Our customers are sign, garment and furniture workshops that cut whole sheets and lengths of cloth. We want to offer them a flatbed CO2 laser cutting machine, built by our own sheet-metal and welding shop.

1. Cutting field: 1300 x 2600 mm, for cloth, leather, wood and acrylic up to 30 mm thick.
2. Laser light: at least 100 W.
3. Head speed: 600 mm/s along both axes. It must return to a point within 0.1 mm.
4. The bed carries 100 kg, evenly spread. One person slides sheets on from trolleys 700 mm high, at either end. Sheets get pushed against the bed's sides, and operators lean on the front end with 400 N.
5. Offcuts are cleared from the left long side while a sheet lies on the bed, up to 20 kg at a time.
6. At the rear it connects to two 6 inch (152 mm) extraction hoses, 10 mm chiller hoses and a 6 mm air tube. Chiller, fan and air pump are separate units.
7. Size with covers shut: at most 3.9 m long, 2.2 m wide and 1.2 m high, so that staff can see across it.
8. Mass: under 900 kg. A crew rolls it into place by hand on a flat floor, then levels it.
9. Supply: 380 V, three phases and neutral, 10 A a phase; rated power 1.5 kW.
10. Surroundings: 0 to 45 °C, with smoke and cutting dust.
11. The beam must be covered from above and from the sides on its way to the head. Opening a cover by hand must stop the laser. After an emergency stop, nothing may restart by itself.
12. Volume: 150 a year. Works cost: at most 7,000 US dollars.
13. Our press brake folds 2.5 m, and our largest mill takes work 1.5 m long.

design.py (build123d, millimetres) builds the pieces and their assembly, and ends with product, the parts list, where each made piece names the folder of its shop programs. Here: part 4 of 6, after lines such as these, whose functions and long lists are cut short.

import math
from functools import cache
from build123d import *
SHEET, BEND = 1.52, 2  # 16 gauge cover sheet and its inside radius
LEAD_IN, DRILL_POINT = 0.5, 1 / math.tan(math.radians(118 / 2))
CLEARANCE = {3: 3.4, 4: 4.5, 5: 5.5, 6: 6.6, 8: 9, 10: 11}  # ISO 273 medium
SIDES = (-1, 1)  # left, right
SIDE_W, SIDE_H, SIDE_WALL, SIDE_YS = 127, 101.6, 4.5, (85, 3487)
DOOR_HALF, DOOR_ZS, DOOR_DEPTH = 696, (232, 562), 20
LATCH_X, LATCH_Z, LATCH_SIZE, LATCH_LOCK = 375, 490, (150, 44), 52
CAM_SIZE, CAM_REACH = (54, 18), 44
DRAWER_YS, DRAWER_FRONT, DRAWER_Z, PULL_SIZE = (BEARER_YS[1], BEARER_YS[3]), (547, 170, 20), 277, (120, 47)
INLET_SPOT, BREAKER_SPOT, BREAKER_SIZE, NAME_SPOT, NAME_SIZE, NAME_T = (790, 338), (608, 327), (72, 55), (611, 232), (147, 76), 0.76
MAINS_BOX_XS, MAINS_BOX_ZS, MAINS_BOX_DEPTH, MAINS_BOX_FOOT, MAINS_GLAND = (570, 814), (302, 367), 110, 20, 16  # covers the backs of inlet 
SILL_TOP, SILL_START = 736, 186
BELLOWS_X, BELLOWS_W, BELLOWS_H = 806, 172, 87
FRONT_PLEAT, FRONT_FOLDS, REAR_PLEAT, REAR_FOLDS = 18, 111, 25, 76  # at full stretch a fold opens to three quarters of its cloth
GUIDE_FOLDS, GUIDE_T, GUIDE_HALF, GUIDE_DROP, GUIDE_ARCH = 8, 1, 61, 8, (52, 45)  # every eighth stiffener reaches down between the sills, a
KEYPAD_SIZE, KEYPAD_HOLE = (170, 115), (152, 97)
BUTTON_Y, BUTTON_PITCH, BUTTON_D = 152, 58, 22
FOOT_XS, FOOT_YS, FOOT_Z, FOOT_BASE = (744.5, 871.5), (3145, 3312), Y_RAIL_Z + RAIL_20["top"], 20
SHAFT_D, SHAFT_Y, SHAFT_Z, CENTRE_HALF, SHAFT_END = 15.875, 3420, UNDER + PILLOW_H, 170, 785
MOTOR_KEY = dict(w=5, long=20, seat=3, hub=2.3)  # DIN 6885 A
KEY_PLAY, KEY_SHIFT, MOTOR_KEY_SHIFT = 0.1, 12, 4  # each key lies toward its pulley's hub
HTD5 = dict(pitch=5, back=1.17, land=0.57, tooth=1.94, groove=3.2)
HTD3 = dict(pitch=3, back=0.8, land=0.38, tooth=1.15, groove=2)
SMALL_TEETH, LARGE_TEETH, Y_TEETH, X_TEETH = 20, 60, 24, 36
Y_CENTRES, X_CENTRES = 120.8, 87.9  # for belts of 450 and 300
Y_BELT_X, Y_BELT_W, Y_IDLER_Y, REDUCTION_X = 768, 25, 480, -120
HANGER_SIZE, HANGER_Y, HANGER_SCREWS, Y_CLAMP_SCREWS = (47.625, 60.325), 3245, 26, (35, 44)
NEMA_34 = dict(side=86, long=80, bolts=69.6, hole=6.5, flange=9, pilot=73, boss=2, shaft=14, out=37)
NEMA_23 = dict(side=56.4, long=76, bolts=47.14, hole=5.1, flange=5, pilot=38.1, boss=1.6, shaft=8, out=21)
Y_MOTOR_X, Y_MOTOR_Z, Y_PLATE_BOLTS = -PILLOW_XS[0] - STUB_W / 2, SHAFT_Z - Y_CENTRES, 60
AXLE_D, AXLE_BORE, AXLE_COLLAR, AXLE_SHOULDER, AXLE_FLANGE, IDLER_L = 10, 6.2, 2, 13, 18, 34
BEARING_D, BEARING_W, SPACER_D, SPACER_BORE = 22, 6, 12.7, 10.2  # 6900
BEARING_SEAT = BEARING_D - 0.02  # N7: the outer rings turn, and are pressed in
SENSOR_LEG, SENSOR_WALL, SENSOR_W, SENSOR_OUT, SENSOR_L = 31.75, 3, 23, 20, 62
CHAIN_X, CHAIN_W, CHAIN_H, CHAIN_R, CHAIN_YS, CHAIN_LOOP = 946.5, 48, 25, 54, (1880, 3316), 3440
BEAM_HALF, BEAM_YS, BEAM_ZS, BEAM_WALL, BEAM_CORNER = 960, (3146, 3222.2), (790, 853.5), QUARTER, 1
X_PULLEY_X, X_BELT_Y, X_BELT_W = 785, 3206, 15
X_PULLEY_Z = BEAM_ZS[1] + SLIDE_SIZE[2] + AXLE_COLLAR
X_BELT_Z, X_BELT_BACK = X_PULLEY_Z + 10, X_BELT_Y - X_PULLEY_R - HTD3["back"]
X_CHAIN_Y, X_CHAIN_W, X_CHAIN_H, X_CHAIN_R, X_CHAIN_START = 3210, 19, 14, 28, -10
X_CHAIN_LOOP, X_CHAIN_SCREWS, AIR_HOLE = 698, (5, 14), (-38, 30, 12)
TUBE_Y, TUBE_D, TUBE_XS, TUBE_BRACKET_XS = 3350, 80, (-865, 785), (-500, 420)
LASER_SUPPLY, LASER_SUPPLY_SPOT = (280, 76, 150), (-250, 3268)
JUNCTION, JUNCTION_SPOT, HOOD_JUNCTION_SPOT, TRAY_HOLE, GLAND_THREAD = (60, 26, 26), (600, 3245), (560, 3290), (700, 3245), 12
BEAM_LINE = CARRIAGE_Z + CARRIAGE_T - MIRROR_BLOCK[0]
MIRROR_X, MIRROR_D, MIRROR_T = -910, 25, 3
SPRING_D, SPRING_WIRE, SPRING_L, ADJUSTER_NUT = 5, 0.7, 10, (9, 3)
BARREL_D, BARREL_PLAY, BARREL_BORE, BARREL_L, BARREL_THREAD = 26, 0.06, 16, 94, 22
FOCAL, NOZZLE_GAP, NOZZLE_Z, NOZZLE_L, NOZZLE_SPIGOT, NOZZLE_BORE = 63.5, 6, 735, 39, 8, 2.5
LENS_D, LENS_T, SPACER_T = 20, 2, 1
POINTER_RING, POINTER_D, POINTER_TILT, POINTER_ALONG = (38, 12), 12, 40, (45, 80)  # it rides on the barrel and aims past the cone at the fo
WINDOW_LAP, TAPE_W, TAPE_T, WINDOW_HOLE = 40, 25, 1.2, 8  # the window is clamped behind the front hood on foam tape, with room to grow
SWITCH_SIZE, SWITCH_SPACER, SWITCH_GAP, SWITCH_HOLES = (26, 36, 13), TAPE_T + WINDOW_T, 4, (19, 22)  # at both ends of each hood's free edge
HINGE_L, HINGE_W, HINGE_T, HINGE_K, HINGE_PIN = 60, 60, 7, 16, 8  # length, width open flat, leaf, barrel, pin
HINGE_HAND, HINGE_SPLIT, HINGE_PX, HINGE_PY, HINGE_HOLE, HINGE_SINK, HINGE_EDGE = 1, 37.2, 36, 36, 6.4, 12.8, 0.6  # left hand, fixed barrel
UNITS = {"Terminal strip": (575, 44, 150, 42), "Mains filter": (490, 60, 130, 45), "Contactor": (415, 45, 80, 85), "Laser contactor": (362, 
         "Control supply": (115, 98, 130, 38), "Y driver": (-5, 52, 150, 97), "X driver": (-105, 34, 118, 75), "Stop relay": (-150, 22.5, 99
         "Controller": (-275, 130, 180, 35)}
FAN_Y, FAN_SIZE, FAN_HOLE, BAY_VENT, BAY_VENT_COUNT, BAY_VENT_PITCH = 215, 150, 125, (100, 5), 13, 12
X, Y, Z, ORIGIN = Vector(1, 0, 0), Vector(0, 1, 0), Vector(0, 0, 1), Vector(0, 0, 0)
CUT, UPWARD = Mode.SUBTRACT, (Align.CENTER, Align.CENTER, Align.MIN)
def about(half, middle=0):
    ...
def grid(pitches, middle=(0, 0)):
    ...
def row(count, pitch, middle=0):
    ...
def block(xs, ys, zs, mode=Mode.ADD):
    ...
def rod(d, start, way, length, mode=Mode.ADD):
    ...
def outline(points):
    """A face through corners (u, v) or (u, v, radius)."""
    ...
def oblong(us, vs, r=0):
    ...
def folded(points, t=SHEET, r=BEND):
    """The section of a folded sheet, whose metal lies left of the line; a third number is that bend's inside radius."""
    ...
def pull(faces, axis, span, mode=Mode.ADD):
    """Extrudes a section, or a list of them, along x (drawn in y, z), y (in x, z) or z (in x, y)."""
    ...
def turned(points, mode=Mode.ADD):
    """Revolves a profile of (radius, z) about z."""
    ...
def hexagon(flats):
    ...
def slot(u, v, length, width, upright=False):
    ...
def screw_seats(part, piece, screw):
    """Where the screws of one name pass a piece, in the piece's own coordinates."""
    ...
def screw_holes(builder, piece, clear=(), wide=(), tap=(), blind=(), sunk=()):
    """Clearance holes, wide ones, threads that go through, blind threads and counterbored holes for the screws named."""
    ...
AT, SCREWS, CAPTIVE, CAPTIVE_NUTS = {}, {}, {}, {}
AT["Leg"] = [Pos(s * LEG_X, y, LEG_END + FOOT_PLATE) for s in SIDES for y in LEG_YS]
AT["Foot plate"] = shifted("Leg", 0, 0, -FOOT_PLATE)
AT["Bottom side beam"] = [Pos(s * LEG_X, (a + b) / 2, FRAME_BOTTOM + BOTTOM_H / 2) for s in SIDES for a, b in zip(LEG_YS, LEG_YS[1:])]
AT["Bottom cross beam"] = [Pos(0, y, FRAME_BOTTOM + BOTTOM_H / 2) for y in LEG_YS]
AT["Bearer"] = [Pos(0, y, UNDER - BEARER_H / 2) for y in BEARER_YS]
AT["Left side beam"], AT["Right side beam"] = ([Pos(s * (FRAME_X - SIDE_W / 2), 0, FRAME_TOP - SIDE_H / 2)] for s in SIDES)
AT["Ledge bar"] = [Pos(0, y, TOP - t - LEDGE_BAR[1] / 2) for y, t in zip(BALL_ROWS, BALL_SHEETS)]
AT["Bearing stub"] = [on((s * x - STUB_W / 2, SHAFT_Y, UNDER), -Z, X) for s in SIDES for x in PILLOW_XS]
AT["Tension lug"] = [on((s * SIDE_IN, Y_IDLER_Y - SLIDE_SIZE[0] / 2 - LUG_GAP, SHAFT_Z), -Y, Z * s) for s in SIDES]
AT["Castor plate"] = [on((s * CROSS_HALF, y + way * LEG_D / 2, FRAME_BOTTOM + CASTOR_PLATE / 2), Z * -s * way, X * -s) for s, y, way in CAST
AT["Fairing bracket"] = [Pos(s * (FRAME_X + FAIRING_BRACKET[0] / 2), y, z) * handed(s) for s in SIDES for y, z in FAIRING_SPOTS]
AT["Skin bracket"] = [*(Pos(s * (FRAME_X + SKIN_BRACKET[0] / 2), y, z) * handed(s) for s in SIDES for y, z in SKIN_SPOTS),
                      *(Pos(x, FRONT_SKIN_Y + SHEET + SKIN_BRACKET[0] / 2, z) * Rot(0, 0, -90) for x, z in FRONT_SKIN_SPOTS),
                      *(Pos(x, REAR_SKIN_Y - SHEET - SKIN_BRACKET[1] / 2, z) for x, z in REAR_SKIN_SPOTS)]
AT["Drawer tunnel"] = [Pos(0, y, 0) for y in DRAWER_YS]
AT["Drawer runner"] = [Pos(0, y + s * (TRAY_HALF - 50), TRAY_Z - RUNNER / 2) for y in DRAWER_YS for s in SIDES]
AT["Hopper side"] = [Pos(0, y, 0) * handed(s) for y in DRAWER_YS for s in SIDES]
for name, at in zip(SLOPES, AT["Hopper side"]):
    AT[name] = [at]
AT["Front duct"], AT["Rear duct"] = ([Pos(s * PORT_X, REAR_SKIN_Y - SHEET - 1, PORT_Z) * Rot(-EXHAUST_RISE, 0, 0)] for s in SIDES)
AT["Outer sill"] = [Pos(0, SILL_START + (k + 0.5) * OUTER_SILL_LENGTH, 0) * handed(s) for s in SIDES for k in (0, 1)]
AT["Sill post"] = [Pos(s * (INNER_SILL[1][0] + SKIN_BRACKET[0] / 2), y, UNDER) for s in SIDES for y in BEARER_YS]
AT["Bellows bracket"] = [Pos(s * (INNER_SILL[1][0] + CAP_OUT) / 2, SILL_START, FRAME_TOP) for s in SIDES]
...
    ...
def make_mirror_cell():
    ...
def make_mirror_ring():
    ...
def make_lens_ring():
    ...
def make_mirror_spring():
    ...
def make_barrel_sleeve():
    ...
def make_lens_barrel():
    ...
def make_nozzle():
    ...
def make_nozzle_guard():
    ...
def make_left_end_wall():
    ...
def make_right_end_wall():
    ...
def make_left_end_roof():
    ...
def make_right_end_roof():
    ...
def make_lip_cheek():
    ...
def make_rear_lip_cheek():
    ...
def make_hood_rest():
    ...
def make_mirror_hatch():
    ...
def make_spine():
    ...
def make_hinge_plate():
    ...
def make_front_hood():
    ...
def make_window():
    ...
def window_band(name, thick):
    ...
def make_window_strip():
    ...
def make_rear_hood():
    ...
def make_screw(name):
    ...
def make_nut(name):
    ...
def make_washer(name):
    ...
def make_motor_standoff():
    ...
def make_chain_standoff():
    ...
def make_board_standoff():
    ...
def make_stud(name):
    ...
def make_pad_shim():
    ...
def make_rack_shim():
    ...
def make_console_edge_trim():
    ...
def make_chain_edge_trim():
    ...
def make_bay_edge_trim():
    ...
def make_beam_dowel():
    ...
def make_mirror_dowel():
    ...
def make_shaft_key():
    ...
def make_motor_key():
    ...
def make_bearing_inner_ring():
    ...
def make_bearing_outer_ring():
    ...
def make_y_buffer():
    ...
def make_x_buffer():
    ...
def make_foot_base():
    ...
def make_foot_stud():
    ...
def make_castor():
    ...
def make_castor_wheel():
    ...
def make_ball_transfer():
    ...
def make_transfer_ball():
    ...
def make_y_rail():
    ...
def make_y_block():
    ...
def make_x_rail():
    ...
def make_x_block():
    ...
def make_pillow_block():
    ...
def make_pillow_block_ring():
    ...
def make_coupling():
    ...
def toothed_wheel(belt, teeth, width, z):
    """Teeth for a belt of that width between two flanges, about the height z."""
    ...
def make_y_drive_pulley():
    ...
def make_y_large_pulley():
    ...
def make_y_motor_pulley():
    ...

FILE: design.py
def make_x_motor_pulley():
    with BuildPart() as pulley:
        toothed_wheel(HTD3, SMALL_TEETH, 9, 0)
        rod(16, (0, 0, -7), -Z, 6)
        Hole(NEMA_23["shaft"] / 2)
        rod(3, (0, 0, -10), X, 10, CUT)
    return pulley.part


def idler(*wheels):
    with BuildPart() as pulley:
        rod(28, ORIGIN, Z, IDLER_L)
        for wheel in wheels:
            toothed_wheel(*wheel)
        Hole(BEARING_D / 2 - 1.5)
        rod(BEARING_SEAT, ORIGIN, Z, BEARING_W, CUT)
        rod(BEARING_SEAT, (0, 0, IDLER_L), -Z, BEARING_W, CUT)
    return pulley.part


@cache
def make_y_idler():
    return idler((HTD5, Y_TEETH, Y_BELT_W, IDLER_L / 2))


def make_x_idler():
    return idler((HTD3, X_TEETH, X_BELT_W, X_BELT_Z - X_PULLEY_Z))


def make_x_double_pulley():
    return idler((HTD3, X_TEETH, X_BELT_W, X_BELT_Z - X_PULLEY_Z), (HTD3, LARGE_TEETH, 9, X_REDUCTION_Z - X_PULLEY_Z))


def belt_loop(belt, teeth, centres, width, toothed):
    """A belt round a pulley at the origin and a second one along x; the long belts, whose ends meet in their clamps, are drawn closed and without teeth"""
    r1, r2 = (n * belt["pitch"] / math.tau for n in teeth)
    lean = math.asin((r1 - r2) / centres)

    def wrap(off):
        a, b = (Vector(x + (r + off) * math.sin(lean), (r + off) * math.cos(lean)) for x, r in ((0, r1), (centres, r2)))
        c, d = Vector(b.X, -b.Y), Vector(a.X, -a.Y)
        return Wire([Edge.make_line(a, b), Edge.make_three_point_arc(b, (centres + r2 + off, 0), c), Edge.make_line(c, d), Edge.make_three_point_arc(d, (-r1 - off, 0), a)])

    with BuildPart() as loop:
        pull(Face(wrap(belt["back"]), [wrap(-belt["land"])]), "z", about(width / 2))
        if toothed:
            half, deep = belt["groove"] / 2, belt["tooth"]
            tooth = Solid.extrude(outline([(-half, 0.1), (-0.6 * half, -deep), (0.6 * half, -deep), (half, 0.1)]).moved(Pos(0, 0, -width / 2)), Z * width)
            run = centres * math.cos(lean)
            spots = [Rot(0, 0, -math.degrees(lean)) * Pos(s, r1 - belt["land"]) for s in row(int((run - 26) / belt["pitch"]), belt["pitch"], run / 2 + 3)]
            with Locations(*spots, *(Rot(180, 0, 0) * at for at in spots)):
                add(tooth)
    return loop.part


@cache
def make_y_belt():
    return belt_loop(HTD5, (Y_TEETH, Y_TEETH), SHAFT_Y - Y_IDLER_Y, Y_BELT_W, False)


def make_x_belt():
    return belt_loop(HTD3, (X_TEETH, X_TEETH), 2 * X_PULLEY_X, X_BELT_W, False)


def make_y_reduction_belt():
    return belt_loop(HTD5, (LARGE_TEETH, SMALL_TEETH), Y_CENTRES, 15, True)


def make_x_reduction_belt():
    return belt_loop(HTD3, (LARGE_TEETH, SMALL_TEETH), X_CENTRES, 9, True)


def belt_clamp(name, screw, belt, width, size):
    body = belt["back"] + belt["land"]
    with BuildPart() as clamp:
        block(about(size[0] / 2), about(size[1] / 2), (0, size[2]))
        block(about(size[0]), about(width / 2 + 0.3), (0, body), CUT)
        with Locations(*[(u, 0, body) for u in row(int(size[0] / belt["pitch"]) - 1, belt["pitch"])]):
            Box(belt["groove"], width + 0.6, 2 * belt["tooth"], mode=CUT)
        screw_holes(clamp, name, clear=[screw])
    return clamp.part


@cache
def make_y_belt_clamp():
    return belt_clamp("Y belt clamp", "Y clamp screw", HTD5, Y_BELT_W, (*HANGER_SIZE[::-1], 8))


def make_x_belt_clamp():
    return belt_clamp("X belt clamp", "X clamp screw", HTD3, X_BELT_W, (64, 30, 6))


def stepper(size):
    half = size["side"] / 2
    with BuildPart() as case:
        pull(oblong(about(half), about(half), 5), "z", (-size["long"], 0))
        rod(size["pilot"], ORIGIN, Z, size["boss"])
        rod(size["shaft"] + 0.2, (0, 0, size["boss"]), -Z, size["long"] - 4, CUT)
        for u, v in grid([size["bolts"]] * 2):
            rod(size["hole"], (u, v, 0), -Z, size["flange"], CUT)
            reach = size["hole"] * 0.95
            block((u - math.copysign(reach, u), math.copysign(half, u)), (v - math.copysign(reach, v), math.copysign(half, v)), (-size["long"], -size["flange"]), CUT)
    return case.part


def make_y_motor():
    return stepper(NEMA_34)


def make_x_motor():
    return stepper(NEMA_23)


def make_y_motor_shaft():
    d, out = NEMA_34["shaft"], NEMA_34["out"]
    with BuildPart() as shaft:
        rod(d, (0, 0, out), -Z, out + NEMA_34["long"] - 6.2)
        keyway(d, Y_MOTOR_X - REDUCTION_X - MOTOR_KEY_SHIFT, MOTOR_KEY)
    return shaft.part


def make_x_motor_shaft():
    d, out = NEMA_23["shaft"], NEMA_23["out"]
    with BuildPart() as shaft:
        rod(d, (0, 0, out), -Z, out + NEMA_23["long"] - 5.8)
        block((d / 2 - 0.5, d), about(d), (out - 15, out), CUT)
    return shaft.part


@cache
def make_home_switch():
    with BuildPart() as switch:
        rod(12, ORIGIN, -Z, SENSOR_L)
    return switch.part


def bellows(length, folds, pleat, skin):
    """An inverted U of pleats along y; of its stiffeners only those that guide it are drawn"""
    edge, top = BELLOWS_W / 2 - pleat - skin / 2, BELLOWS_H - pleat - skin / 2
    leg = [GUIDE_ARCH, (GUIDE_ARCH[0], -GUIDE_DROP), (GUIDE_HALF, -GUIDE_DROP), (GUIDE_HALF, 0), (edge, 0), (edge, top)]
    guide = Solid.extrude(outline(leg + [(-u, v) for u, v in leg[::-1]]).moved(Plane.XZ.location), Y * GUIDE_T)

    def section(k):
        half, high = BELLOWS_W / 2 - pleat * (k % 2), BELLOWS_H - pleat * (k % 2)
        rim = skin if 0 < k < 2 * folds else pleat + 12  # the end frames carry hook-and-loop tape
        corners = [(half, 0), (half, high), (-half, high), (-half, 0), (rim - half, 0), (rim - half, high - rim), (half - rim, high - rim), (half - rim, 0)]
        return Wire.make_polygon([(u, length * k / (2 * folds), v) for u, v in corners])

    with BuildPart() as cover:
        add(Solid.make_loft([section(k) for k in range(2 * folds + 1)], ruled=True), clean=False)
        with Locations(*[(0, length * (k + 0.5) / folds - GUIDE_T / 2, 0) for k in range(GUIDE_FOLDS - 1, folds, GUIDE_FOLDS)]):
            add(guide, clean=False)
    return cover.part


@cache
def make_front_bellows():
    return bellows(FOOT_YS[0] - SHEET - SILL_START, FRONT_FOLDS, FRONT_PLEAT, 1.5)


@cache
def make_rear_bellows():
    return bellows(SIDE_YS[1] - FOOT_YS[1] - SHEET, REAR_FOLDS, REAR_PLEAT, 6)


def cable_chain(name, screw, lateral, start, end, loop, r, high, wide, link):
    """Side bands and cross bars of a chain that runs out to its loop and back; its links' pins are left out"""

    def band(inset):
        tip, inside = loop + r + high / 2 - inset, r - high / 2 + inset
        return folded([(start, inset), (tip, inset, inside), (tip, 2 * r + high - inset, inside), (end, 2 * r + high - inset)], high - 2 * inset)

    room = about(wide / 2 - 2.5)
    with BuildPart() as chain:
        pull(band(0), lateral, about(wide / 2))
        pull(band(2), lateral, room, CUT)
        windows = [oblong(about(0.3 * link, u), (0, high)) for u in range(start + link, loop - link // 2, link)]
        windows += [oblong((u, u + 0.6 * link), (z + 2, z + high)) for u, z in ((start, 0), (end, 2 * r))]
        windows += [oblong(about(0.3 * link, u), (2 * r, 2 * r + high)) for u in range(int(end) + link, loop, link)]
        pull(windows, lateral, room, CUT)
        screw_holes(chain, name, clear=[screw])
    return chain.part


def make_y_chain():
    return cable_chain("Y chain", "Y chain screw", "x", *CHAIN_YS, CHAIN_LOOP, CHAIN_R, CHAIN_H, CHAIN_W, 40)


def make_x_chain():
    return cable_chain("X chain", "X chain screw", "y", X_CHAIN_START, X_CHAIN_END, X_CHAIN_LOOP, X_CHAIN_R, X_CHAIN_H, X_CHAIN_W, 30)


# Bought units: laser and optics

TUBE_L = TUBE_XS[1] - TUBE_XS[0]
WATER_OUT, WATER_IN = (52, 80), (-40, TUBE_L - 90)  # height above the axis, and place along it


def make_laser_tube():
    r, a, b = TUBE_D / 2, 30, TUBE_L - 30
    with BuildPart() as glass:
        turned([(5, a), (25, a), (25, 130), (r, 160), (r, TUBE_L - 160), (25, TUBE_L - 130), (25, b), (5, b)])
        turned([(19, a + 3), (22.5, a + 3), (22.5, 131), (r - 2.5, 161), (r - 2.5, TUBE_L - 161), (22.5, TUBE_L - 131), (22.5, b - 3), (19, b - 3)], CUT)  # gas reservoir
        turned([(7, a + 3), (17, a + 3), (17, b - 3), (7, b - 3)], CUT)  # water jacket
        for high, z in (WATER_OUT, WATER_IN):
            way = X * math.copysign(1, high)
            rod(9, way * 16 + Z * z, way, abs(high) - 12)
            rod(8, (high, 0, z), Z, 25)
            rod(5, way * 15 + Z * z, way, abs(high) - 14, CUT)
            rod(4.6, (high, 0, z), Z, 25, CUT)
    return glass.part


def make_tube_electrodes():
    with BuildPart() as caps:
        for z, way in ((0, Z), (TUBE_L, -Z)):
            rod(44, Z * z, way, 30)
            rod(53, Z * z + way * 27, way, 11)  # cemented over the glass
            rod(50, Z * z + way * 30, way, 8, CUT)
            rod(4, Z * z + way * 15 + X * 20, X, 10)
        rod(16, ORIGIN, Z, 20, CUT)  # the beam leaves here
    return caps.part


def make_anode_sleeve():
    pin = Z * (TUBE_L - 15)
    with BuildPart() as sleeve:
        turned([(25, TUBE_L - 63), (29.5, TUBE_L - 63), (29.5, TUBE_L + 3), (0, TUBE_L + 3), (0, TUBE_L), (22, TUBE_L), (22, TUBE_L - 27), (26.5, TUBE_L - 27), (26.5, TUBE_L - 38), (25, TUBE_L - 38)])
        rod(14, pin + X * 25, X, 11)
        rod(4, pin + X * 20, X, 10, CUT)
        rod(6.4, pin + X * 26, Y, 30, CUT)  # for the high-voltage lead
    return sleeve.part


TUBE_H = BEAM_LINE - BEAM_ZS[1]
PEG_Z = TUBE_H - 32


@cache
def make_tube_bracket():
    with BuildPart() as bracket:
        pull(oblong(about(35), about(36), 4), "z", (0, 6))
        rod(16, (0, 0, 6), Z, 18)
        rod(40, (0, 0, 11), Z, 6)  # height dial
        block(about(10), about(TUBE_D / 2 + 2), (22, TUBE_H - 16))
        rod(TUBE_D, (-10, 0, TUBE_H), X, 20, CUT)
        for way in (-Y, Y):  # pegs for the strap
            rod(4, way * (TUBE_D / 2 + 2) + Z * PEG_Z, way, 2)
            rod(7, way * (TUBE_D / 2 + 4) + Z * PEG_Z, way, 1.5)
        for u, v in grid((56, 50)):
            pull(slot(u, v, 14, CLEARANCE[4], upright=True), "z", (0, 6), CUT)
    return bracket.part


@cache
def make_tube_strap():
    r = TUBE_D / 2
    with BuildPart() as strap:
        pull(folded([(r + 4, PEG_Z - 8), (r + 4, TUBE_H - 12, 20), (r + 2, TUBE_H - 4, 20), (r + 2, TUBE_H + r + 2, r), (-r - 2, TUBE_H + r + 2, r), (-r - 2, TUBE_H - 4, 20), (-r - 4, TUBE_H - 12, 20), (-r - 4, PEG_Z - 8)], 2), "x", about(10))
        rod(4, (0, -TUBE_D, PEG_Z), Y, 2 * TUBE_D, CUT)
    return strap.part


def make_laser_supply():
    long, wide, high = LASER_SUPPLY
    with BuildPart() as case:
        block(about(long / 2), about(wide / 2), (0, high))
        block(about(long / 2 + 18), about(wide / 2), (0, 2))
        rod(70, (-60, -wide / 2, 80), Y, 3, CUT)  # fan
        screw_holes(case, "Laser supply", clear=["Laser supply screw"])
    return case.part


@cache
def make_junction_block():
    long, wide, high = JUNCTION
    with BuildPart() as case:
        block(about(long / 2), about(wide / 2), (0, high))
        pull(oblong(about(long / 2 + 13), about(wide / 2), 3), "z", (0, 2))
        screw_holes(case, "Junction block", clear=["Junction screw"])
    return case.part


def disc(d, thick):
    with BuildPart() as blank:
        Cylinder(d / 2, thick, align=UPWARD)
    return blank.part


@cache
def make_mirror():
    return disc(MIRROR_D, MIRROR_T)


def make_lens():
    return disc(LENS_D, LENS_T)


def make_lens_spacer():
    return collar(LENS_D, BARREL_BORE, SPACER_T)


def knurled_screw(shank, knob, high):
    with BuildPart() as screw:
        turned([(0, 0), (1.5, 0), (2, 0.5), (2, shank), (knob / 2, shank), (knob / 2, shank + high, 1), (0, shank + high)])
    return screw.part


@cache
def make_mirror_adjuster():
    return knurled_screw(20, 10, 6)


@cache
def make_adjuster_nut():
    return collar(ADJUSTER_NUT[0], 4, ADJUSTER_NUT[1])


def make_thumb_screw():
    return knurled_screw(12, 16, 8)


@cache
def make_drawer_stop():
    _, d, long = SCREWS["Drawer stop"]
    with BuildPart() as screw:
        turned([(0, -long), (d / 2 - LEAD_IN, -long), (d / 2, LEAD_IN - long), (d / 2, 0), (5, 0), (5, 7.5), (10, 7.5), (10, 11.5, 1), (0, 11.5)])
    return screw.part


def make_air_elbow():
    with BuildPart() as elbow:
        rod(5, ORIGIN, -Z, 4)
        pull(hexagon(9), "z", (0, 5))
        rod(8, (0, 0, 5), Z, 9)
        rod(11, (0, -5, 14), Y, 23)
        rod(6, (0, 4, 14), Y, 14, CUT)
        rod(3, (0, -2, 14), Y, 6, CUT)
        rod(2.5, (0, 0, -4), Z, 18, CUT)
    return elbow.part


POINTER_FOCUS, POINTER_BACK = Z * (-NOZZLE_L - NOZZLE_GAP - 1), Z.rotate(Axis.X, POINTER_TILT)  # from its ring's underside


def make_red_pointer():
    (ring, high), (near, far), lug = POINTER_RING, POINTER_ALONG, POINTER_RING[0] / 2 + 4
    with BuildPart() as pointer:  # the head's pivot, by which the dot is set, is left out
        rod(ring, ORIGIN, Z, high)
        block((-lug - 5, 0), about(6), (0, high))
        block(about(4), (-ring - 4, 0), (0, high))
        rod(POINTER_D, POINTER_FOCUS + POINTER_BACK * near, POINTER_BACK, far - near)
        rod(4, POINTER_FOCUS + POINTER_BACK * near, POINTER_BACK, 2, CUT)
        Hole((BARREL_D - BARREL_PLAY) / 2)
        block((-lug - 5, 0), about(0.75), (0, high), CUT)  # the slit that its screw draws shut
        rod(CLEARANCE[4], (-lug, 0, high / 2), -Y, 6, CUT)
        rod(4, (-lug, 0, high / 2), Y, 6, CUT)
    return pointer.part


# Bought units: fittings of the covers


def hinge_leaf(side, low, high):
    """A leaf whose barrel reaches from low to high along the pin."""
    inner = HINGE_K / 2 + 0.3
    with BuildPart() as leaf:
        with Locations((side * (HINGE_W / 2 + inner) / 2, 0, HINGE_T / 2)):
            Box(HINGE_W / 2 - inner, HINGE_L, HINGE_T)
        fillet(leaf.edges().filter_by(Axis.Z).sort_by(lambda e: side * e.center().X)[-2:], 3)
        chamfer(leaf.faces().sort_by(Axis.Z)[-1].edges().sort_by(lambda e: side * e.center().X)[1:], HINGE_EDGE)
        with Locations((side * (inner + 0.1) / 2, (low + high) / 2, HINGE_T / 2)):
            Box(inner + 0.1, high - low, HINGE_T)
        with Locations(Location((0, (low + high) / 2, HINGE_K / 2), (90, 0, 0))):
            Cylinder(HINGE_K / 2, high - low)
            Cylinder(HINGE_PIN / 2 + 0.02, high - low, mode=Mode.SUBTRACT)
        with Locations((side * HINGE_PX / 2, -HINGE_PY / 2, HINGE_T), (side * HINGE_PX / 2, HINGE_PY / 2, HINGE_T)):
            CounterSinkHole(HINGE_HOLE / 2, HINGE_SINK / 2, counter_sink_angle=90)
    return leaf.part


@cache
def make_hinge_fixed_leaf():
    return hinge_leaf(-HINGE_HAND, -HINGE_L / 2, HINGE_SPLIT - HINGE_L / 2)


@cache
def make_hinge_moving_leaf():
    return hinge_leaf(HINGE_HAND, HINGE_SPLIT - HINGE_L / 2 + 0.2, HINGE_L / 2)


@cache
def make_hinge_pin():
    with BuildPart() as pin:
        with Locations(Location((0, 0, HINGE_K / 2), (90, 0, 0))):
            Cylinder(HINGE_PIN / 2, HINGE_L - 1)  # held in the fixed leaf; the moving one rubs on it
    return pin.part


def make_window_tape():
    return window_band("Window tape", TAPE_T)


@cache
def make_hood_switch():
    deep, long, high = SWITCH_SIZE
    with BuildPart() as case:  # on its spacer; it looks along x
        pull(oblong((-deep, 0), about(long / 2), 2), "z", (0, SWITCH_SPACER + high))
        with Locations(*[(-SWITCH_HOLES[0], v) for v in about(SWITCH_HOLES[1] / 2)]):
            Hole(CLEARANCE[4] / 2)
    return case.part


@cache
def make_hood_magnet():
    deep, long, high = SWITCH_SIZE
    with BuildPart() as case:
        pull(oblong((0, deep), about(long / 2), 2), "z", (0, high))
    return case.part


def snap_in(bezel, hole, proud, deep, ramp=0):
    """A bezel on a panel, and a body that catches behind it; catches with a ramp of 1, which is 45 degrees, let go when the bezel is prised up."""
    u, v = hole[0] / 2 - 0.2, hole[1] / 2 - 0.2
    pull(oblong(about(bezel[0] / 2), about(bezel[1] / 2), 3), "z", (0, proud))
    block(about(u), about(v), (-deep, 0))
    for s in SIDES:
        pull(outline([(s * v, 0.2 * ramp - SHEET), (s * (v + 0.7), -0.5 * ramp - SHEET), (s * v, -SHEET - 5)]), "x", about(u / 2))


@cache
def make_drawer_pull():
    with BuildPart() as handle:
        snap_in(PULL_SIZE, [size - 10 for size in PULL_SIZE], 2, 16)
        block(about(52), about(16), (-14, 0), CUT)
        block(about(52), (-16, 5), (0, 2), CUT)
    return handle.part


@cache
def make_door_latch():
    with BuildPart() as latch:
        snap_in(LATCH_SIZE, [size - 10 for size in LATCH_SIZE], 3, 14)
        block((-64, -40), about(13), (-10, 3), CUT)  # finger room at the lever's end
        block((-40, 36), (12, 13), (0, 3), CUT)
        block((-40, 36), (-13, -12), (0, 3), CUT)
        rod(18, (LATCH_LOCK, 0, 3), -Z, 2, CUT)  # lock
        rod(16, (LATCH_LOCK, 0, 0), -Z, DOOR_DEPTH + SHEET)
        rod(5, (LATCH_LOCK, 0, -DOOR_DEPTH - SHEET), Z, 10, CUT)
    return latch.part


@cache
def make_latch_cam():
    with BuildPart() as cam:
        pull(slot(CAM_REACH - CAM_SIZE[0] / 2, 0, *CAM_SIZE), "z", (0, 3))
        Hole(CLEARANCE[5] / 2)
    return cam.part


# Bought units: electrics


def make_keypad():
    with BuildPart() as panel:
        snap_in(KEYPAD_SIZE, KEYPAD_HOLE, 4, 22, ramp=1)
        block(about(6), (-KEYPAD_SIZE[1] / 2, 4 - KEYPAD_SIZE[1] / 2), (0, 1.5), CUT)  # for a blade; the console's screws lie under the keypad
    return panel.part


def make_keypad_screen():
    with BuildPart() as screen:
        block((-62, 18), (-14, 40), (4, 4.5))
    return screen.part


def make_keypad_keys():
    spots = [*((u, -38) for u in row(7, 21.5)), *((u, v) for u in (43, 64.5) for v in (-19, 0)), *((53, v) for v in (17, 31, 45)), (38, 31), (68, 31)]
    with BuildPart() as keys:
        for u, v in spots:
            pull(oblong(about(7, u), about(6, v), 3), "z", (4, 5.2))
    return keys.part


def panel_part(thread, behind, head, bore=0):
    """A round part that a nut holds in a panel."""
    with BuildPart() as body:
        turned([(bore / 2, -behind), (thread / 2, -behind), (thread / 2, 0), *head, (bore / 2, head[-1][1])])
    return body.part


def make_emergency_stop():
    return panel_part(BUTTON_D, 40, [(14.5, 0), (14.5, 8), (11, 8), (11, 15), (20, 15), (20, 26, 7), (5, 26)])


@cache
def make_push_button():
    return panel_part(BUTTON_D, 35, [(14, 0), (14, 3), (11, 3), (11, 6, 1), (5, 6)])


def make_start_button():
    return make_push_button()


def make_key_switch():
    with BuildPart() as switch:
        add(panel_part(BUTTON_D, 40, [(14.5, 0), (14.5, 12, 2), (5, 12)]))
        pull(oblong(about(10), (11, 26), 4), "y", about(1.2))
    return switch.part


@cache
def make_usb_socket():
    return panel_part(12, 20, [(7.5, 0), (7.5, 2)], 6)


@cache
def make_hose_bulkhead():
    return panel_part(16, 22, [(10.5, 0), (10.5, 6), (5, 6), (5, 20)], 7)


def make_air_bulkhead():
    return panel_part(14, 22, [(9, 0), (9, 3), (6.5, 3), (6.5, 14)], 6)


@cache
def make_signal_socket():
    return panel_part(16, 16, [(10.5, 0), (10.5, 3), (8, 3), (8, 12)], 9)


def make_cable_gland():
    return panel_part(GLAND_THREAD, 7, [(7.5, 0), (7.5, 21, 3), (3.5, 21)], 4.2)


@cache
def make_mains_gland():
    return panel_part(MAINS_GLAND, 8, [(9.5, 0), (9.5, 25, 3), (5.5, 25)], 9.2)


def make_filter_fan():
    with BuildPart() as fan:  # its mat is changed from inside the bay; rotor and mat are left out
        snap_in([FAN_SIZE] * 2, [FAN_HOLE] * 2, 12, 38)
        rod(FAN_HOLE - 6, (0, 0, 9), -Z, 44, CUT)
        with Locations(*[(0, v, z) for v in row(12, 9) for z in (-37, 11)]):
            Box(FAN_HOLE - 12, 6, 6, mode=CUT)
    return fan.part


def make_mains_inlet():
    with BuildPart() as inlet:
        pull(slot(0, 0, 48, 32), "z", (0, 3))
        rod(26, (0, 0, -25), Z, 34)
        rod(20, (0, 0, 9), -Z, 14, CUT)
        for k in range(5):
            rod(2.5, (6 * math.cos(k * math.tau / 5), 6 * math.sin(k * math.tau / 5), -5), Z, 10)
        screw_holes(inlet, "Mains inlet", clear=["Inlet screw"])
    return inlet.part

def make_main_breaker():
    u, v = (size / 2 for size in BREAKER_SIZE)
    with BuildPart() as breaker:
        pull(oblong(about(u), about(v), 2), "z", (0, 3))
        block(about(u - 9.3), about(v - 4.3), (-60, 0))
        block(about(23), (-9, -2), (3, 13))  # handle
        screw_holes(breaker, "Main breaker", clear=["Inlet screw"])
    return breaker.part


@cache
def make_unit(name):
    """A cased unit on the tray's wall, with an ear at each end."""
    _, wide, high, deep = UNITS[name]
    with BuildPart() as case:
        block(about(wide / 2), about(high / 2), (0, deep))
        pull(oblong(about(min(wide / 2, 25)), about(high / 2 + 15), 3), "z", (0, 2))
        if name.endswith("supply") or name == "Terminal strip":  # vent slots, or the gaps between terminals
            with Locations(*[(0, v, deep) for v in row(int(high / 14) - 2, 12)]):
                Box(wide - 16, 4, 4, mode=CUT)
        screw_holes(case, name, clear=["Unit screw"])
    return case.part


@cache
def make_plugs(name):
    _, wide, high, deep = UNITS[name]
    with BuildPart() as plugs:
        for u in about(wide / 2 - 15) if name == "Controller" else (0,):
            for v in about(high / 4):
                block(about(7, u), about(high / 5, v), (deep, deep + 12))
    return plugs.part


@cache
def make_wire_duct():
    with BuildPart() as channel:
        block(about(600), about(15), (0, 45))
        block(about(600), about(13), (2, 45), CUT)
        with Locations(*[(u, 0, 12) for u in row(47, 25)]):
            Box(10, 40, 45, align=UPWARD, mode=CUT)
        pull([slot(seat.position.X, 0, 9, CLEARANCE[4]) for seat in screw_seats(channel.part, "Wire duct", "Unit screw")], "z", (0, 2), CUT)
    return channel.part


@cache
def make_earth_lug():
    with BuildPart() as lug:
        rod(9, ORIGIN, Z, 1)
        block(about(2.5), about(12), (0, 1))
        Hole(2.15)
    return lug.part


if __name__ == "__main__":
    assembly = Compound(children=[
        *[at * make_leg() for at in AT["Leg"]],  # Leg
        *[at * make_foot_plate() for at in AT["Foot plate"]],  # Foot plate
        *[at * make_bottom_side_beam() for at in AT["Bottom side beam"]],  # Bottom side beam
        *[at * make_bottom_cross_beam() for at in AT["Bottom cross beam"]],  # Bottom cross beam
        *[at * make_bearer() for at in AT["Bearer"]],  # Bearer
        AT["Left side beam"][0] * make_left_side_beam(),  # Left side beam-1
        AT["Right side beam"][0] * make_right_side_beam(),  # Right side beam-1
        *[at * make_ledge_bar() for at in AT["Ledge bar"]],  # Ledge bar
        *[at * make_bearing_stub() for at in AT["Bearing stub"]],  # Bearing stub
        *[at * make_tension_lug() for at in AT["Tension lug"]],  # Tension lug
        *[at * make_castor_plate() for at in AT["Castor plate"]],  # Castor plate
        *[at * make_fairing_bracket() for at in AT["Fairing bracket"]],  # Fairing bracket
        *[at * make_skin_bracket() for at in AT["Skin bracket"]],  # Skin bracket
        *[at * make_drawer_tunnel() for at in AT["Drawer tunnel"]],  # Drawer tunnel
        *[at * make_drawer_runner() for at in AT["Drawer runner"]],  # Drawer runner
        *[at * make_hopper_side() for at in AT["Hopper side"]],  # Hopper side
        AT["Hopper slope"][0] * make_hopper_slope(),  # Hopper slope-1
        AT["Second hopper slope"][0] * make_second_hopper_slope(),  # Second hopper slope-1
        AT["Third hopper slope"][0] * make_third_hopper_slope(),  # Third hopper slope-1
        AT["Fourth hopper slope"][0] * make_fourth_hopper_slope(),  # Fourth hopper slope-1
        AT["Front duct"][0] * make_front_duct(),  # Front duct-1
        AT["Rear duct"][0] * make_rear_duct(),  # Rear duct-1
        *[at * make_outer_sill() for at in AT["Outer sill"]],  # Outer sill
        *[at * make_sill_post() for at in AT["Sill post"]],  # Sill post
        *[at * make_bellows_bracket() for at in AT["Bellows bracket"]],  # Bellows bracket
        *[at * make_rear_bracket() for at in AT["Rear bracket"]],  # Rear bracket
        AT["Drive guard"][0] * make_drive_guard(),  # Drive guard-1
        AT["Console lug"][0] * make_console_lug(),  # Console lug-1
        *[at * make_cable_hanger() for at in AT["Cable hanger"]],  # Cable hanger
        *[at * make_foot_base() for at in AT["Foot base"]],  # Foot base
        *[at * make_foot_stud() for at in AT["Foot stud"]],  # Foot stud
        *[at * make_nut("Foot lock nut") for at in AT["Foot lock nut"]],  # Foot lock nut
        *[at * make_castor() for at in AT["Castor"]],  # Castor
        *[at * make_castor_wheel() for at in AT["Castor wheel"]],  # Castor wheel
        *[at * make_screw("Castor bolt") for at in AT["Castor bolt"]],  # Castor bolt
        *[at * make_rail_pad() for at in AT["Rail pad"]],  # Rail pad
        *[at * make_pad_shim() for at in AT["Pad shim"]],  # Pad shim
        *[at * make_screw("Pad screw") for at in AT["Pad screw"]],  # Pad screw, thread lock
        *[at * make_y_rail() for at in AT["Y rail"]],  # Y rail
        *[at * make_y_block() for at in AT["Y block"]],  # Y block
        *[at * make_screw("Y rail screw") for at in AT["Y rail screw"]],  # Y rail screw
        *[at * make_y_stop() for at in AT["Y stop"]],  # Y stop
        *[at * make_x_stop() for at in AT["X stop"]],  # X stop
        *[at * make_y_buffer() for at in AT["Y buffer"]],  # Y buffer
        *[at * make_x_buffer() for at in AT["X buffer"]],  # X buffer
        *[at * make_screw("Y stop screw") for at in AT["Y stop screw"]],  # Y stop screw
        *[at * make_screw("X stop screw") for at in AT["X stop screw"]],  # X stop screw
        *[at * make_pillow_block() for at in AT["Pillow block"]],  # Pillow block
        *[at * make_pillow_block_ring() for at in AT["Pillow block ring"]],  # Pillow block ring
        *[at * make_washer("Pillow washer") for at in AT["Pillow washer"]],  # Pillow washer
        *[at * make_screw("Pillow bolt") for at in AT["Pillow bolt"]],  # Pillow bolt
        *[at * make_nut("Pillow nut") for at in AT["Pillow nut"]],  # Pillow nut
        AT["Centre shaft"][0] * make_centre_shaft(),  # Centre shaft-1
        *[at * make_half_shaft() for at in AT["Half shaft"]],  # Half shaft
        *[at * make_coupling() for at in AT["Coupling"]],  # Coupling
        *[at * make_y_drive_pulley() for at in AT["Y drive pulley"]],  # Y drive pulley
        AT["Y large pulley"][0] * make_y_large_pulley(),  # Y large pulley-1
        AT["Y motor"][0] * make_y_motor(),  # Y motor-1
        AT["Y motor shaft"][0] * make_y_motor_shaft(),  # Y motor shaft-1
        AT["Y motor plate"][0] * make_y_motor_plate(),  # Y motor plate-1
        AT["Y motor pulley"][0] * make_y_motor_pulley(),  # Y motor pulley-1
        *[at * make_shaft_key() for at in AT["Shaft key"]],  # Shaft key
        AT["Motor key"][0] * make_motor_key(),  # Motor key-1
        *[at * make_screw("Ring set screw") for at in AT["Ring set screw"]],  # Ring set screw, thread lock
        *[at * make_screw("Pulley set screw") for at in AT["Pulley set screw"]],  # Pulley set screw, thread lock
        AT["Y motor set screw"][0] * make_screw("Y motor set screw"),  # Y motor set screw, thread lock-1
        *[at * make_screw("Y motor screw") for at in AT["Y motor screw"]],  # Y motor screw, thread lock
        *[at * make_washer("Plate washer") for at in AT["Plate washer"]],  # Plate washer
        *[at * make_screw("Plate bolt") for at in AT["Plate bolt"]],  # Plate bolt
        *[at * make_nut("Plate nut") for at in AT["Plate nut"]],  # Plate nut
        AT["Y reduction belt"][0] * make_y_reduction_belt(),  # Y reduction belt-1
        *[at * make_y_belt() for at in AT["Y belt"]],  # Y belt
        *[at * make_idler_slide() for at in AT["Idler slide"]],  # Idler slide
        *[at * make_washer("Slide washer") for at in AT["Slide washer"]],  # Slide washer
        *[at * make_screw("Y slide screw") for at in AT["Y slide screw"]],  # Y slide screw
        *[at * make_screw("X slide screw") for at in AT["X slide screw"]],  # X slide screw
        *[at * make_screw("Jack screw") for at in AT["Jack screw"]],  # Jack screw
        *[at * make_axle() for at in AT["Axle"]],  # Axle
        *[at * make_y_idler() for at in AT["Y idler"]],  # Y idler
        AT["X idler"][0] * make_x_idler(),  # X idler-1
        AT["X double pulley"][0] * make_x_double_pulley(),  # X double pulley-1
        *[at * make_bearing_outer_ring() for at in AT["Bearing outer ring"]],  # Bearing outer ring
        *[at * make_bearing_inner_ring() for at in AT["Bearing inner ring"]],  # Bearing inner ring
        *[at * make_bearing_spacer() for at in AT["Bearing spacer"]],  # Bearing spacer
        *[at * make_washer("Axle washer") for at in AT["Axle washer"]],  # Axle washer
        *[at * make_screw("Axle screw") for at in AT["Axle screw"]],  # Axle screw, thread lock
        *[at * make_sensor_bracket() for at in AT["Sensor bracket"]],  # Sensor bracket
        *[at * make_screw("Sensor bracket screw") for at in AT["Sensor bracket screw"]],  # Sensor bracket screw
        *[at * make_home_switch() for at in AT["Home switch"]],  # Home switch
        *[at * make_nut("Switch nut") for at in AT["Switch nut"]],  # Switch nut
        AT["Left gantry foot"][0] * make_left_gantry_foot(),  # Left gantry foot-1
        AT["Right gantry foot"][0] * make_right_gantry_foot(),  # Right gantry foot-1
        *[at * make_screw("Y block screw") for at in AT["Y block screw"]],  # Y block screw
        *[at * make_belt_hanger() for at in AT["Belt hanger"]],  # Belt hanger
        *[at * make_screw("Hanger screw") for at in AT["Hanger screw"]],  # Hanger screw
        *[at * make_y_belt_clamp() for at in AT["Y belt clamp"]],  # Y belt clamp
        *[at * make_screw("Y clamp screw") for at in AT["Y clamp screw"]],  # Y clamp screw
        *[at * make_bellows_plate() for at in AT["Bellows plate"]],  # Bellows plate
        *[at * make_screw("Front plate screw") for at in AT["Front plate screw"]],  # Front plate screw, thread lock
        *[at * make_screw("Rear plate screw") for at in AT["Rear plate screw"]],  # Rear plate screw, thread lock
        AT["Gantry beam"][0] * make_gantry_beam(),  # Gantry beam-1
        *[at * make_beam_dowel() for at in AT["Beam dowel"]],  # Beam dowel

        *[at * make_screw("Beam screw") for at in AT["Beam screw"]],  # Beam screw, thread lock
        *[at * make_cover_post() for at in AT["Cover post"]],  # Cover post
        *[at * make_screw("Cover post screw") for at in AT["Cover post screw"]],  # Cover post screw, thread lock
        AT["X rail"][0] * make_x_rail(),  # X rail-1
        *[at * make_screw("X rail screw") for at in AT["X rail screw"]],  # X rail screw
        AT["Left deck"][0] * make_left_deck(),  # Left deck-1
        AT["Right deck"][0] * make_right_deck(),  # Right deck-1
        *[at * make_screw("Deck screw") for at in AT["Deck screw"]],  # Deck screw
        AT["Tube tray"][0] * make_tube_tray(),  # Tube tray-1
        *[at * make_screw("Tube tray screw") for at in AT["Tube tray screw"]],  # Tube tray screw, thread lock
        *[at * make_screw("Tray end screw") for at in AT["Tray end screw"]],  # Tray end screw, thread lock
        *[at * make_motor_standoff() for at in AT["Motor standoff"]],  # Motor standoff
        AT["X motor plate"][0] * make_x_motor_plate(),  # X motor plate-1
        AT["X motor"][0] * make_x_motor(),  # X motor-1
        AT["X motor shaft"][0] * make_x_motor_shaft(),  # X motor shaft-1
        *[at * make_screw("Motor plate screw") for at in AT["Motor plate screw"]],  # Motor plate screw, thread lock
        *[at * make_screw("X motor screw") for at in AT["X motor screw"]],  # X motor screw, thread lock
        AT["X motor pulley"][0] * make_x_motor_pulley(),  # X motor pulley-1
        AT["X motor set screw"][0] * make_screw("X motor set screw"),  # X motor set screw, thread lock-1
        AT["X reduction belt"][0] * make_x_reduction_belt(),  # X reduction belt-1
        AT["X belt"][0] * make_x_belt(),  # X belt-1
        *[at * make_tube_bracket() for at in AT["Tube bracket"]],  # Tube bracket
        *[at * make_tube_strap() for at in AT["Tube strap"]],  # Tube strap
        *[at * make_screw("Tube bracket screw") for at in AT["Tube bracket screw"]],  # Tube bracket screw
        AT["Laser tube"][0] * make_laser_tube(),  # Laser tube-1
        AT["Tube electrodes"][0] * make_tube_electrodes(),  # Tube electrodes-1
        AT["Anode sleeve"][0] * make_anode_sleeve(),  # Anode sleeve-1
        AT["Laser supply"][0] * make_laser_supply(),  # Laser supply-1
        *[at * make_screw("Laser supply screw") for at in AT["Laser supply screw"]],  # Laser supply screw, thread lock
        *[at * make_junction_block() for at in AT["Junction block"]],  # Junction block
        *[at * make_screw("Junction screw") for at in AT["Junction screw"]],  # Junction screw, thread lock
        AT["Cable gland"][0] * make_cable_gland(),  # Cable gland-1
        AT["Gland nut"][0] * make_nut("Gland nut"),  # Gland nut-1
        AT["Chain bracket"][0] * make_chain_bracket(),  # Chain bracket-1
        *[at * make_screw("Chain bracket screw") for at in AT["Chain bracket screw"]],  # Chain bracket screw, thread lock
        AT["X block"][0] * make_x_block(),  # X block-1
        AT["Carriage"][0] * make_carriage(),  # Carriage-1
        *[at * make_screw("X block screw") for at in AT["X block screw"]],  # X block screw
        AT["X belt clamp"][0] * make_x_belt_clamp(),  # X belt clamp-1
        *[at * make_screw("X clamp screw") for at in AT["X clamp screw"]],  # X clamp screw
        AT["Chain arm"][0] * make_chain_arm(),  # Chain arm-1
        *[at * make_screw("Chain arm screw") for at in AT["Chain arm screw"]],  # Chain arm screw, thread lock
        *[at * make_mirror_block() for at in AT["Mirror block"]],  # Mirror block
        *[at * make_mirror_post() for at in AT["Mirror post"]],  # Mirror post
        *[at * make_mirror_dowel() for at in AT["Mirror dowel"]],  # Mirror dowel
        *[at * make_screw("Post screw") for at in AT["Post screw"]],  # Post screw, thread lock
        *[at * make_mirror() for at in AT["Mirror"]],  # Mirror
        *[at * make_mirror_cell() for at in AT["Mirror cell"]],  # Mirror cell
        *[at * make_mirror_ring() for at in AT["Mirror ring"]],  # Mirror ring
        *[at * make_mirror_adjuster() for at in AT["Mirror adjuster"]],  # Mirror adjuster
        *[at * make_adjuster_nut() for at in AT["Adjuster nut"]],  # Adjuster nut
        *[at * make_mirror_spring() for at in AT["Mirror spring"]],  # Mirror spring
        *[at * make_screw("Spring screw") for at in AT["Spring screw"]],  # Spring screw, thread lock
        AT["Barrel sleeve"][0] * make_barrel_sleeve(),  # Barrel sleeve-1
        *[at * make_screw("Sleeve screw") for at in AT["Sleeve screw"]],  # Sleeve screw
        AT["Lens barrel"][0] * make_lens_barrel(),  # Lens barrel-1
        AT["Lens"][0] * make_lens(),  # Lens-1
        AT["Lens spacer"][0] * make_lens_spacer(),  # Lens spacer-1
        AT["Lens ring"][0] * make_lens_ring(),  # Lens ring-1
        AT["Nozzle"][0] * make_nozzle(),  # Nozzle-1
        AT["Nozzle guard"][0] * make_nozzle_guard(),  # Nozzle guard-1
        AT["Air elbow"][0] * make_air_elbow(),  # Air elbow-1
        AT["Thumb screw"][0] * make_thumb_screw(),  # Thumb screw-1
        AT["Red pointer"][0] * make_red_pointer(),  # Red pointer-1
        AT["Pointer screw"][0] * make_screw("Pointer screw"),  # Pointer screw-1
        *[at * make_chain_standoff() for at in AT["Chain standoff"]],  # Chain standoff
        AT["X chain trough"][0] * make_x_chain_trough(),  # X chain trough-1
        *[at * make_screw("X trough screw") for at in AT["X trough screw"]],  # X trough screw, thread lock
        AT["X chain"][0] * make_x_chain(),  # X chain-1
        *[at * make_screw("X chain screw") for at in AT["X chain screw"]],  # X chain screw, thread lock
        AT["Left end wall"][0] * make_left_end_wall(),  # Left end wall-1
        AT["Right end wall"][0] * make_right_end_wall(),  # Right end wall-1
        AT["Left end roof"][0] * make_left_end_roof(),  # Left end roof-1
        AT["Right end roof"][0] * make_right_end_roof(),  # Right end roof-1
        *[at * make_lip_cheek() for at in AT["Lip cheek"]],  # Lip cheek
        AT["Rear lip cheek"][0] * make_rear_lip_cheek(),  # Rear lip cheek-1
        *[at * make_hood_rest() for at in AT["Hood rest"]],  # Hood rest
        *[at * make_screw("Rest screw") for at in AT["Rest screw"]],  # Rest screw, thread lock
        *[at * make_screw("End cover screw") for at in AT["End cover screw"]],  # End cover screw, thread lock
        *[at * make_screw("Lip screw") for at in AT["Lip screw"]],  # Lip screw, thread lock
        *[at * make_mirror_hatch() for at in AT["Mirror hatch"]],  # Mirror hatch
        *[at * make_screw("Hatch screw") for at in AT["Hatch screw"]],  # Hatch screw, thread lock
        AT["Spine"][0] * make_spine(),  # Spine-1
        AT["Front hood"][0] * make_front_hood(),  # Front hood-1
        AT["Rear hood"][0] * make_rear_hood(),  # Rear hood-1
        AT["Window"][0] * make_window(),  # Window-1
        AT["Window tape"][0] * make_window_tape(),  # Window tape-1
        AT["Window strip"][0] * make_window_strip(),  # Window strip-1
        *[at * make_stud("Window stud") for at in AT["Window stud"]],  # Window stud
        *[at * make_nut("Window nut") for at in AT["Window nut"]],  # Window nut
        *[at * make_screw("Spine screw") for at in AT["Spine screw"]],  # Spine screw, thread lock
        *[at * make_hinge_fixed_leaf() for at in AT["Hinge fixed leaf"]],  # Hinge fixed leaf
        *[at * make_hinge_moving_leaf() for at in AT["Hinge moving leaf"]],  # Hinge moving leaf
        *[at * make_hinge_pin() for at in AT["Hinge pin"]],  # Hinge pin
        *[at * make_screw("Spine hinge screw") for at in AT["Spine hinge screw"]],  # Spine hinge screw, thread lock
        *[at * make_screw("Hood hinge screw") for at in AT["Hood hinge screw"]],  # Hood hinge screw, thread lock
        *[at * make_hinge_plate() for at in AT["Hinge plate"]],  # Hinge plate
        *[at * make_hood_switch() for at in AT["Hood switch"]],  # Hood switch
        *[at * make_hood_magnet() for at in AT["Hood magnet"]],  # Hood magnet
        *[at * make_nut("Switch stud nut") for at in AT["Switch stud nut"]],  # Switch stud nut
        *[at * make_stud("Switch stud") for at in AT["Switch stud"]],  # Switch stud
        *[at * make_screw("Switch screw") for at in AT["Switch screw"]],  # Switch screw, thread lock
        *[at * make_inner_sill() for at in AT["Inner sill"]],  # Inner sill
        *[at * make_screw("Sill screw") for at in AT["Sill screw"]],  # Sill screw
        *[at * make_blade_rack() for at in AT["Blade rack"]],  # Blade rack
        *[at * make_rack_shim() for at in AT["Rack shim"]],  # Rack shim
        *[at * make_screw("Rack screw") for at in AT["Rack screw"]],  # Rack screw
        *[at * make_blade() for at in AT["Blade"]],  # Blade
        AT["Left skin"][0] * make_left_skin(),  # Left skin-1
        AT["Right skin"][0] * make_right_skin(),  # Right skin-1
        AT["Rear skin"][0] * make_rear_skin(),  # Rear skin-1
        AT["Front skin"][0] * make_front_skin(),  # Front skin-1
        AT["Connection panel"][0] * make_connection_panel(),  # Connection panel-1
        AT["Door"][0] * make_door(),  # Door-1
        *[at * make_screw("Side skin screw") for at in AT["Side skin screw"]],  # Side skin screw
        *[at * make_screw("Front skin screw") for at in AT["Front skin screw"]],  # Front skin screw
        *[at * make_screw("Rear skin screw") for at in AT["Rear skin screw"]],  # Rear skin screw
        *[at * make_exhaust_port() for at in AT["Exhaust port"]],  # Exhaust port
        *[at * make_screw("Panel screw") for at in AT["Panel screw"]],  # Panel screw
        *[at * make_hose_bulkhead() for at in AT["Hose bulkhead"]],  # Hose bulkhead
        AT["Air bulkhead"][0] * make_air_bulkhead(),  # Air bulkhead-1
        *[at * make_signal_socket() for at in AT["Signal socket"]],  # Signal socket
        *[at * make_nut("Fitting nut") for at in AT["Fitting nut"]],  # Fitting nut
        AT["Air nut"][0] * make_nut("Air nut"),  # Air nut-1
        AT["Mains inlet"][0] * make_mains_inlet(),  # Mains inlet-1
        AT["Main breaker"][0] * make_main_breaker(),  # Main breaker-1
        AT["Rating plate"][0] * make_rating_plate(),  # Rating plate-1
        *[at * make_screw("Inlet screw") for at in AT["Inlet screw"]],  # Inlet screw
        AT["Mains box"][0] * make_mains_box(),  # Mains box-1
        *[at * make_mains_box_lid() for at in AT["Mains box lid"]],  # Mains box lid
        *[at * make_stud("Box stud") for at in AT["Box stud"]],  # Box stud
        *[at * make_nut("Box nut") for at in AT["Box nut"]],  # Box nut
        *[at * make_mains_gland() for at in AT["Mains gland"]],  # Mains gland
        *[at * make_nut("Mains gland nut") for at in AT["Mains gland nut"]],  # Mains gland nut
        *[at * make_door_latch() for at in AT["Door latch"]],  # Door latch
        *[at * make_latch_cam() for at in AT["Latch cam"]],  # Latch cam
        *[at * make_screw("Cam screw") for at in AT["Cam screw"]],  # Cam screw, thread lock
        *[at * make_drawer_front() for at in AT["Drawer front"]],  # Drawer front
        *[at * make_drawer_pull() for at in AT["Drawer pull"]],  # Drawer pull
        *[at * make_drawer_tray() for at in AT["Drawer tray"]],  # Drawer tray
        *[at * make_drawer_stop() for at in AT["Drawer stop"]],  # Drawer stop
        AT["Left front fairing"][0] * make_left_front_fairing(),  # Left front fairing-1
        AT["Left rear fairing"][0] * make_left_rear_fairing(),  # Left rear fairing-1

        AT["Left corner cover"][0] * make_left_corner_cover(),  # Left corner cover-1
        AT["Right front fairing"][0] * make_right_front_fairing(),  # Right front fairing-1
        AT["Right rear fairing"][0] * make_right_rear_fairing(),  # Right rear fairing-1
        AT["Right corner cover"][0] * make_right_corner_cover(),  # Right corner cover-1
        AT["Rear cover"][0] * make_rear_cover(),  # Rear cover-1
        AT["Rear ledge"][0] * make_rear_ledge(),  # Rear ledge-1
        AT["Rear cover floor"][0] * make_rear_cover_floor(),  # Rear cover floor-1
        AT["Front ledge"][0] * make_front_ledge(),  # Front ledge-1
        AT["Front cap"][0] * make_front_cap(),  # Front cap-1
        AT["Console face"][0] * make_console_face(),  # Console face-1
        AT["Console neck"][0] * make_console_neck(),  # Console neck-1
        AT["Console back"][0] * make_console_back(),  # Console back-1
        AT["Console outer cheek"][0] * make_console_outer_cheek(),  # Console outer cheek-1
        AT["Console inner cheek"][0] * make_console_inner_cheek(),  # Console inner cheek-1
        AT["Left rear cap"][0] * make_left_rear_cap(),  # Left rear cap-1
        AT["Right rear cap"][0] * make_right_rear_cap(),  # Right rear cap-1
        AT["Electrics tray"][0] * make_electrics_tray(),  # Electrics tray-1
        AT["Left bay end"][0] * make_left_bay_end(),  # Left bay end-1
        AT["Right bay end"][0] * make_right_bay_end(),  # Right bay end-1
        *[at * make_corner_wall() for at in AT["Corner wall"]],  # Corner wall
        *[at * make_screw("Fairing screw") for at in AT["Fairing screw"]],  # Fairing screw
        *[at * make_front_cap_cheek() for at in AT["Front cap cheek"]],  # Front cap cheek
        *[at * make_screw("Front cap screw") for at in AT["Front cap screw"]],  # Front cap screw
        AT["Console bar"][0] * make_console_bar(),  # Console bar-1
        *[at * make_screw("Console screw") for at in AT["Console screw"]],  # Console screw
        AT["Console edge trim"][0] * make_console_edge_trim(),  # Console edge trim-1
        AT["Chain edge trim"][0] * make_chain_edge_trim(),  # Chain edge trim-1
        AT["Keypad"][0] * make_keypad(),  # Keypad-1
        AT["Keypad keys"][0] * make_keypad_keys(),  # Keypad keys-1
        AT["Keypad screen"][0] * make_keypad_screen(),  # Keypad screen-1
        AT["Key switch"][0] * make_key_switch(),  # Key switch-1
        AT["Start button"][0] * make_start_button(),  # Start button-1
        AT["Push button"][0] * make_push_button(),  # Push button-1
        AT["Emergency stop"][0] * make_emergency_stop(),  # Emergency stop-1
        *[at * make_nut("Button nut") for at in AT["Button nut"]],  # Button nut
        *[at * make_usb_socket() for at in AT["USB socket"]],  # USB socket
        *[at * make_nut("Socket nut") for at in AT["Socket nut"]],  # Socket nut
        *[at * make_screw("Rear cap screw") for at in AT["Rear cap screw"]],  # Rear cap screw
        *[at * make_ball_transfer() for at in AT["Ball transfer"]],  # Ball transfer
        *[at * make_transfer_ball() for at in AT["Transfer ball"]],  # Transfer ball
        *[at * make_screw("Transfer screw") for at in AT["Transfer screw"]],  # Transfer screw
        AT["Chain trough"][0] * make_chain_trough(),  # Chain trough-1
        AT["Y chain"][0] * make_y_chain(),  # Y chain-1
        *[at * make_screw("Trough screw") for at in AT["Trough screw"]],  # Trough screw
        *[at * make_screw("Y chain screw") for at in AT["Y chain screw"]],  # Y chain screw, thread lock
        *[at * make_front_bellows() for at in AT["Front bellows"]],  # Front bellows
        *[at * make_rear_bellows() for at in AT["Rear bellows"]],  # Rear bellows
        *[at * make_screw("Tray top screw") for at in AT["Tray top screw"]],  # Tray top screw
        *[at * make_screw("Tray foot screw") for at in AT["Tray foot screw"]],  # Tray foot screw
        AT["Terminal strip"][0] * make_unit("Terminal strip"),  # Terminal strip-1
        AT["Mains filter"][0] * make_unit("Mains filter"),  # Mains filter-1
        AT["Contactor"][0] * make_unit("Contactor"),  # Contactor-1
        AT["Laser contactor"][0] * make_unit("Laser contactor"),  # Laser contactor-1
        AT["Motor supply"][0] * make_unit("Motor supply"),  # Motor supply-1
        AT["Control supply"][0] * make_unit("Control supply"),  # Control supply-1
        AT["Y driver"][0] * make_unit("Y driver"),  # Y driver-1
        AT["X driver"][0] * make_unit("X driver"),  # X driver-1
        AT["Stop relay"][0] * make_unit("Stop relay"),  # Stop relay-1
        AT["Hood relay"][0] * make_unit("Hood relay"),  # Hood relay-1
        AT["Controller"][0] * make_unit("Controller"),  # Controller-1
        AT["Y driver plugs"][0] * make_plugs("Y driver"),  # Y driver plugs-1
        AT["X driver plugs"][0] * make_plugs("X driver"),  # X driver plugs-1
        AT["Controller plugs"][0] * make_plugs("Controller"),  # Controller plugs-1
        *[at * make_wire_duct() for at in AT["Wire duct"]],  # Wire duct
        *[at * make_screw("Unit screw") for at in AT["Unit screw"]],  # Unit screw
        *[at * make_board_standoff() for at in AT["Board standoff"]],  # Board standoff
        AT["Relay board"][0] * make_relay_board(),  # Relay board-1
        *[at * make_screw("Board screw") for at in AT["Board screw"]],  # Board screw
        AT["Filter fan"][0] * make_filter_fan(),  # Filter fan-1
        *[at * make_bay_edge_trim() for at in AT["Bay edge trim"]],  # Bay edge trim
        *[at * make_stud("Earth stud") for at in AT["Earth stud"]],  # Earth stud
        *[at * make_earth_lug() for at in AT["Earth lug"]],  # Earth lug
        *[at * make_screw("Earth screw") for at in AT["Earth screw"]],  # Earth screw
        AT["Frame earth screw"][0] * make_screw("Frame earth screw"),  # Frame earth screw-1
        *[at * make_nut("Earth nut") for at in AT["Earth nut"]],  # Earth nut
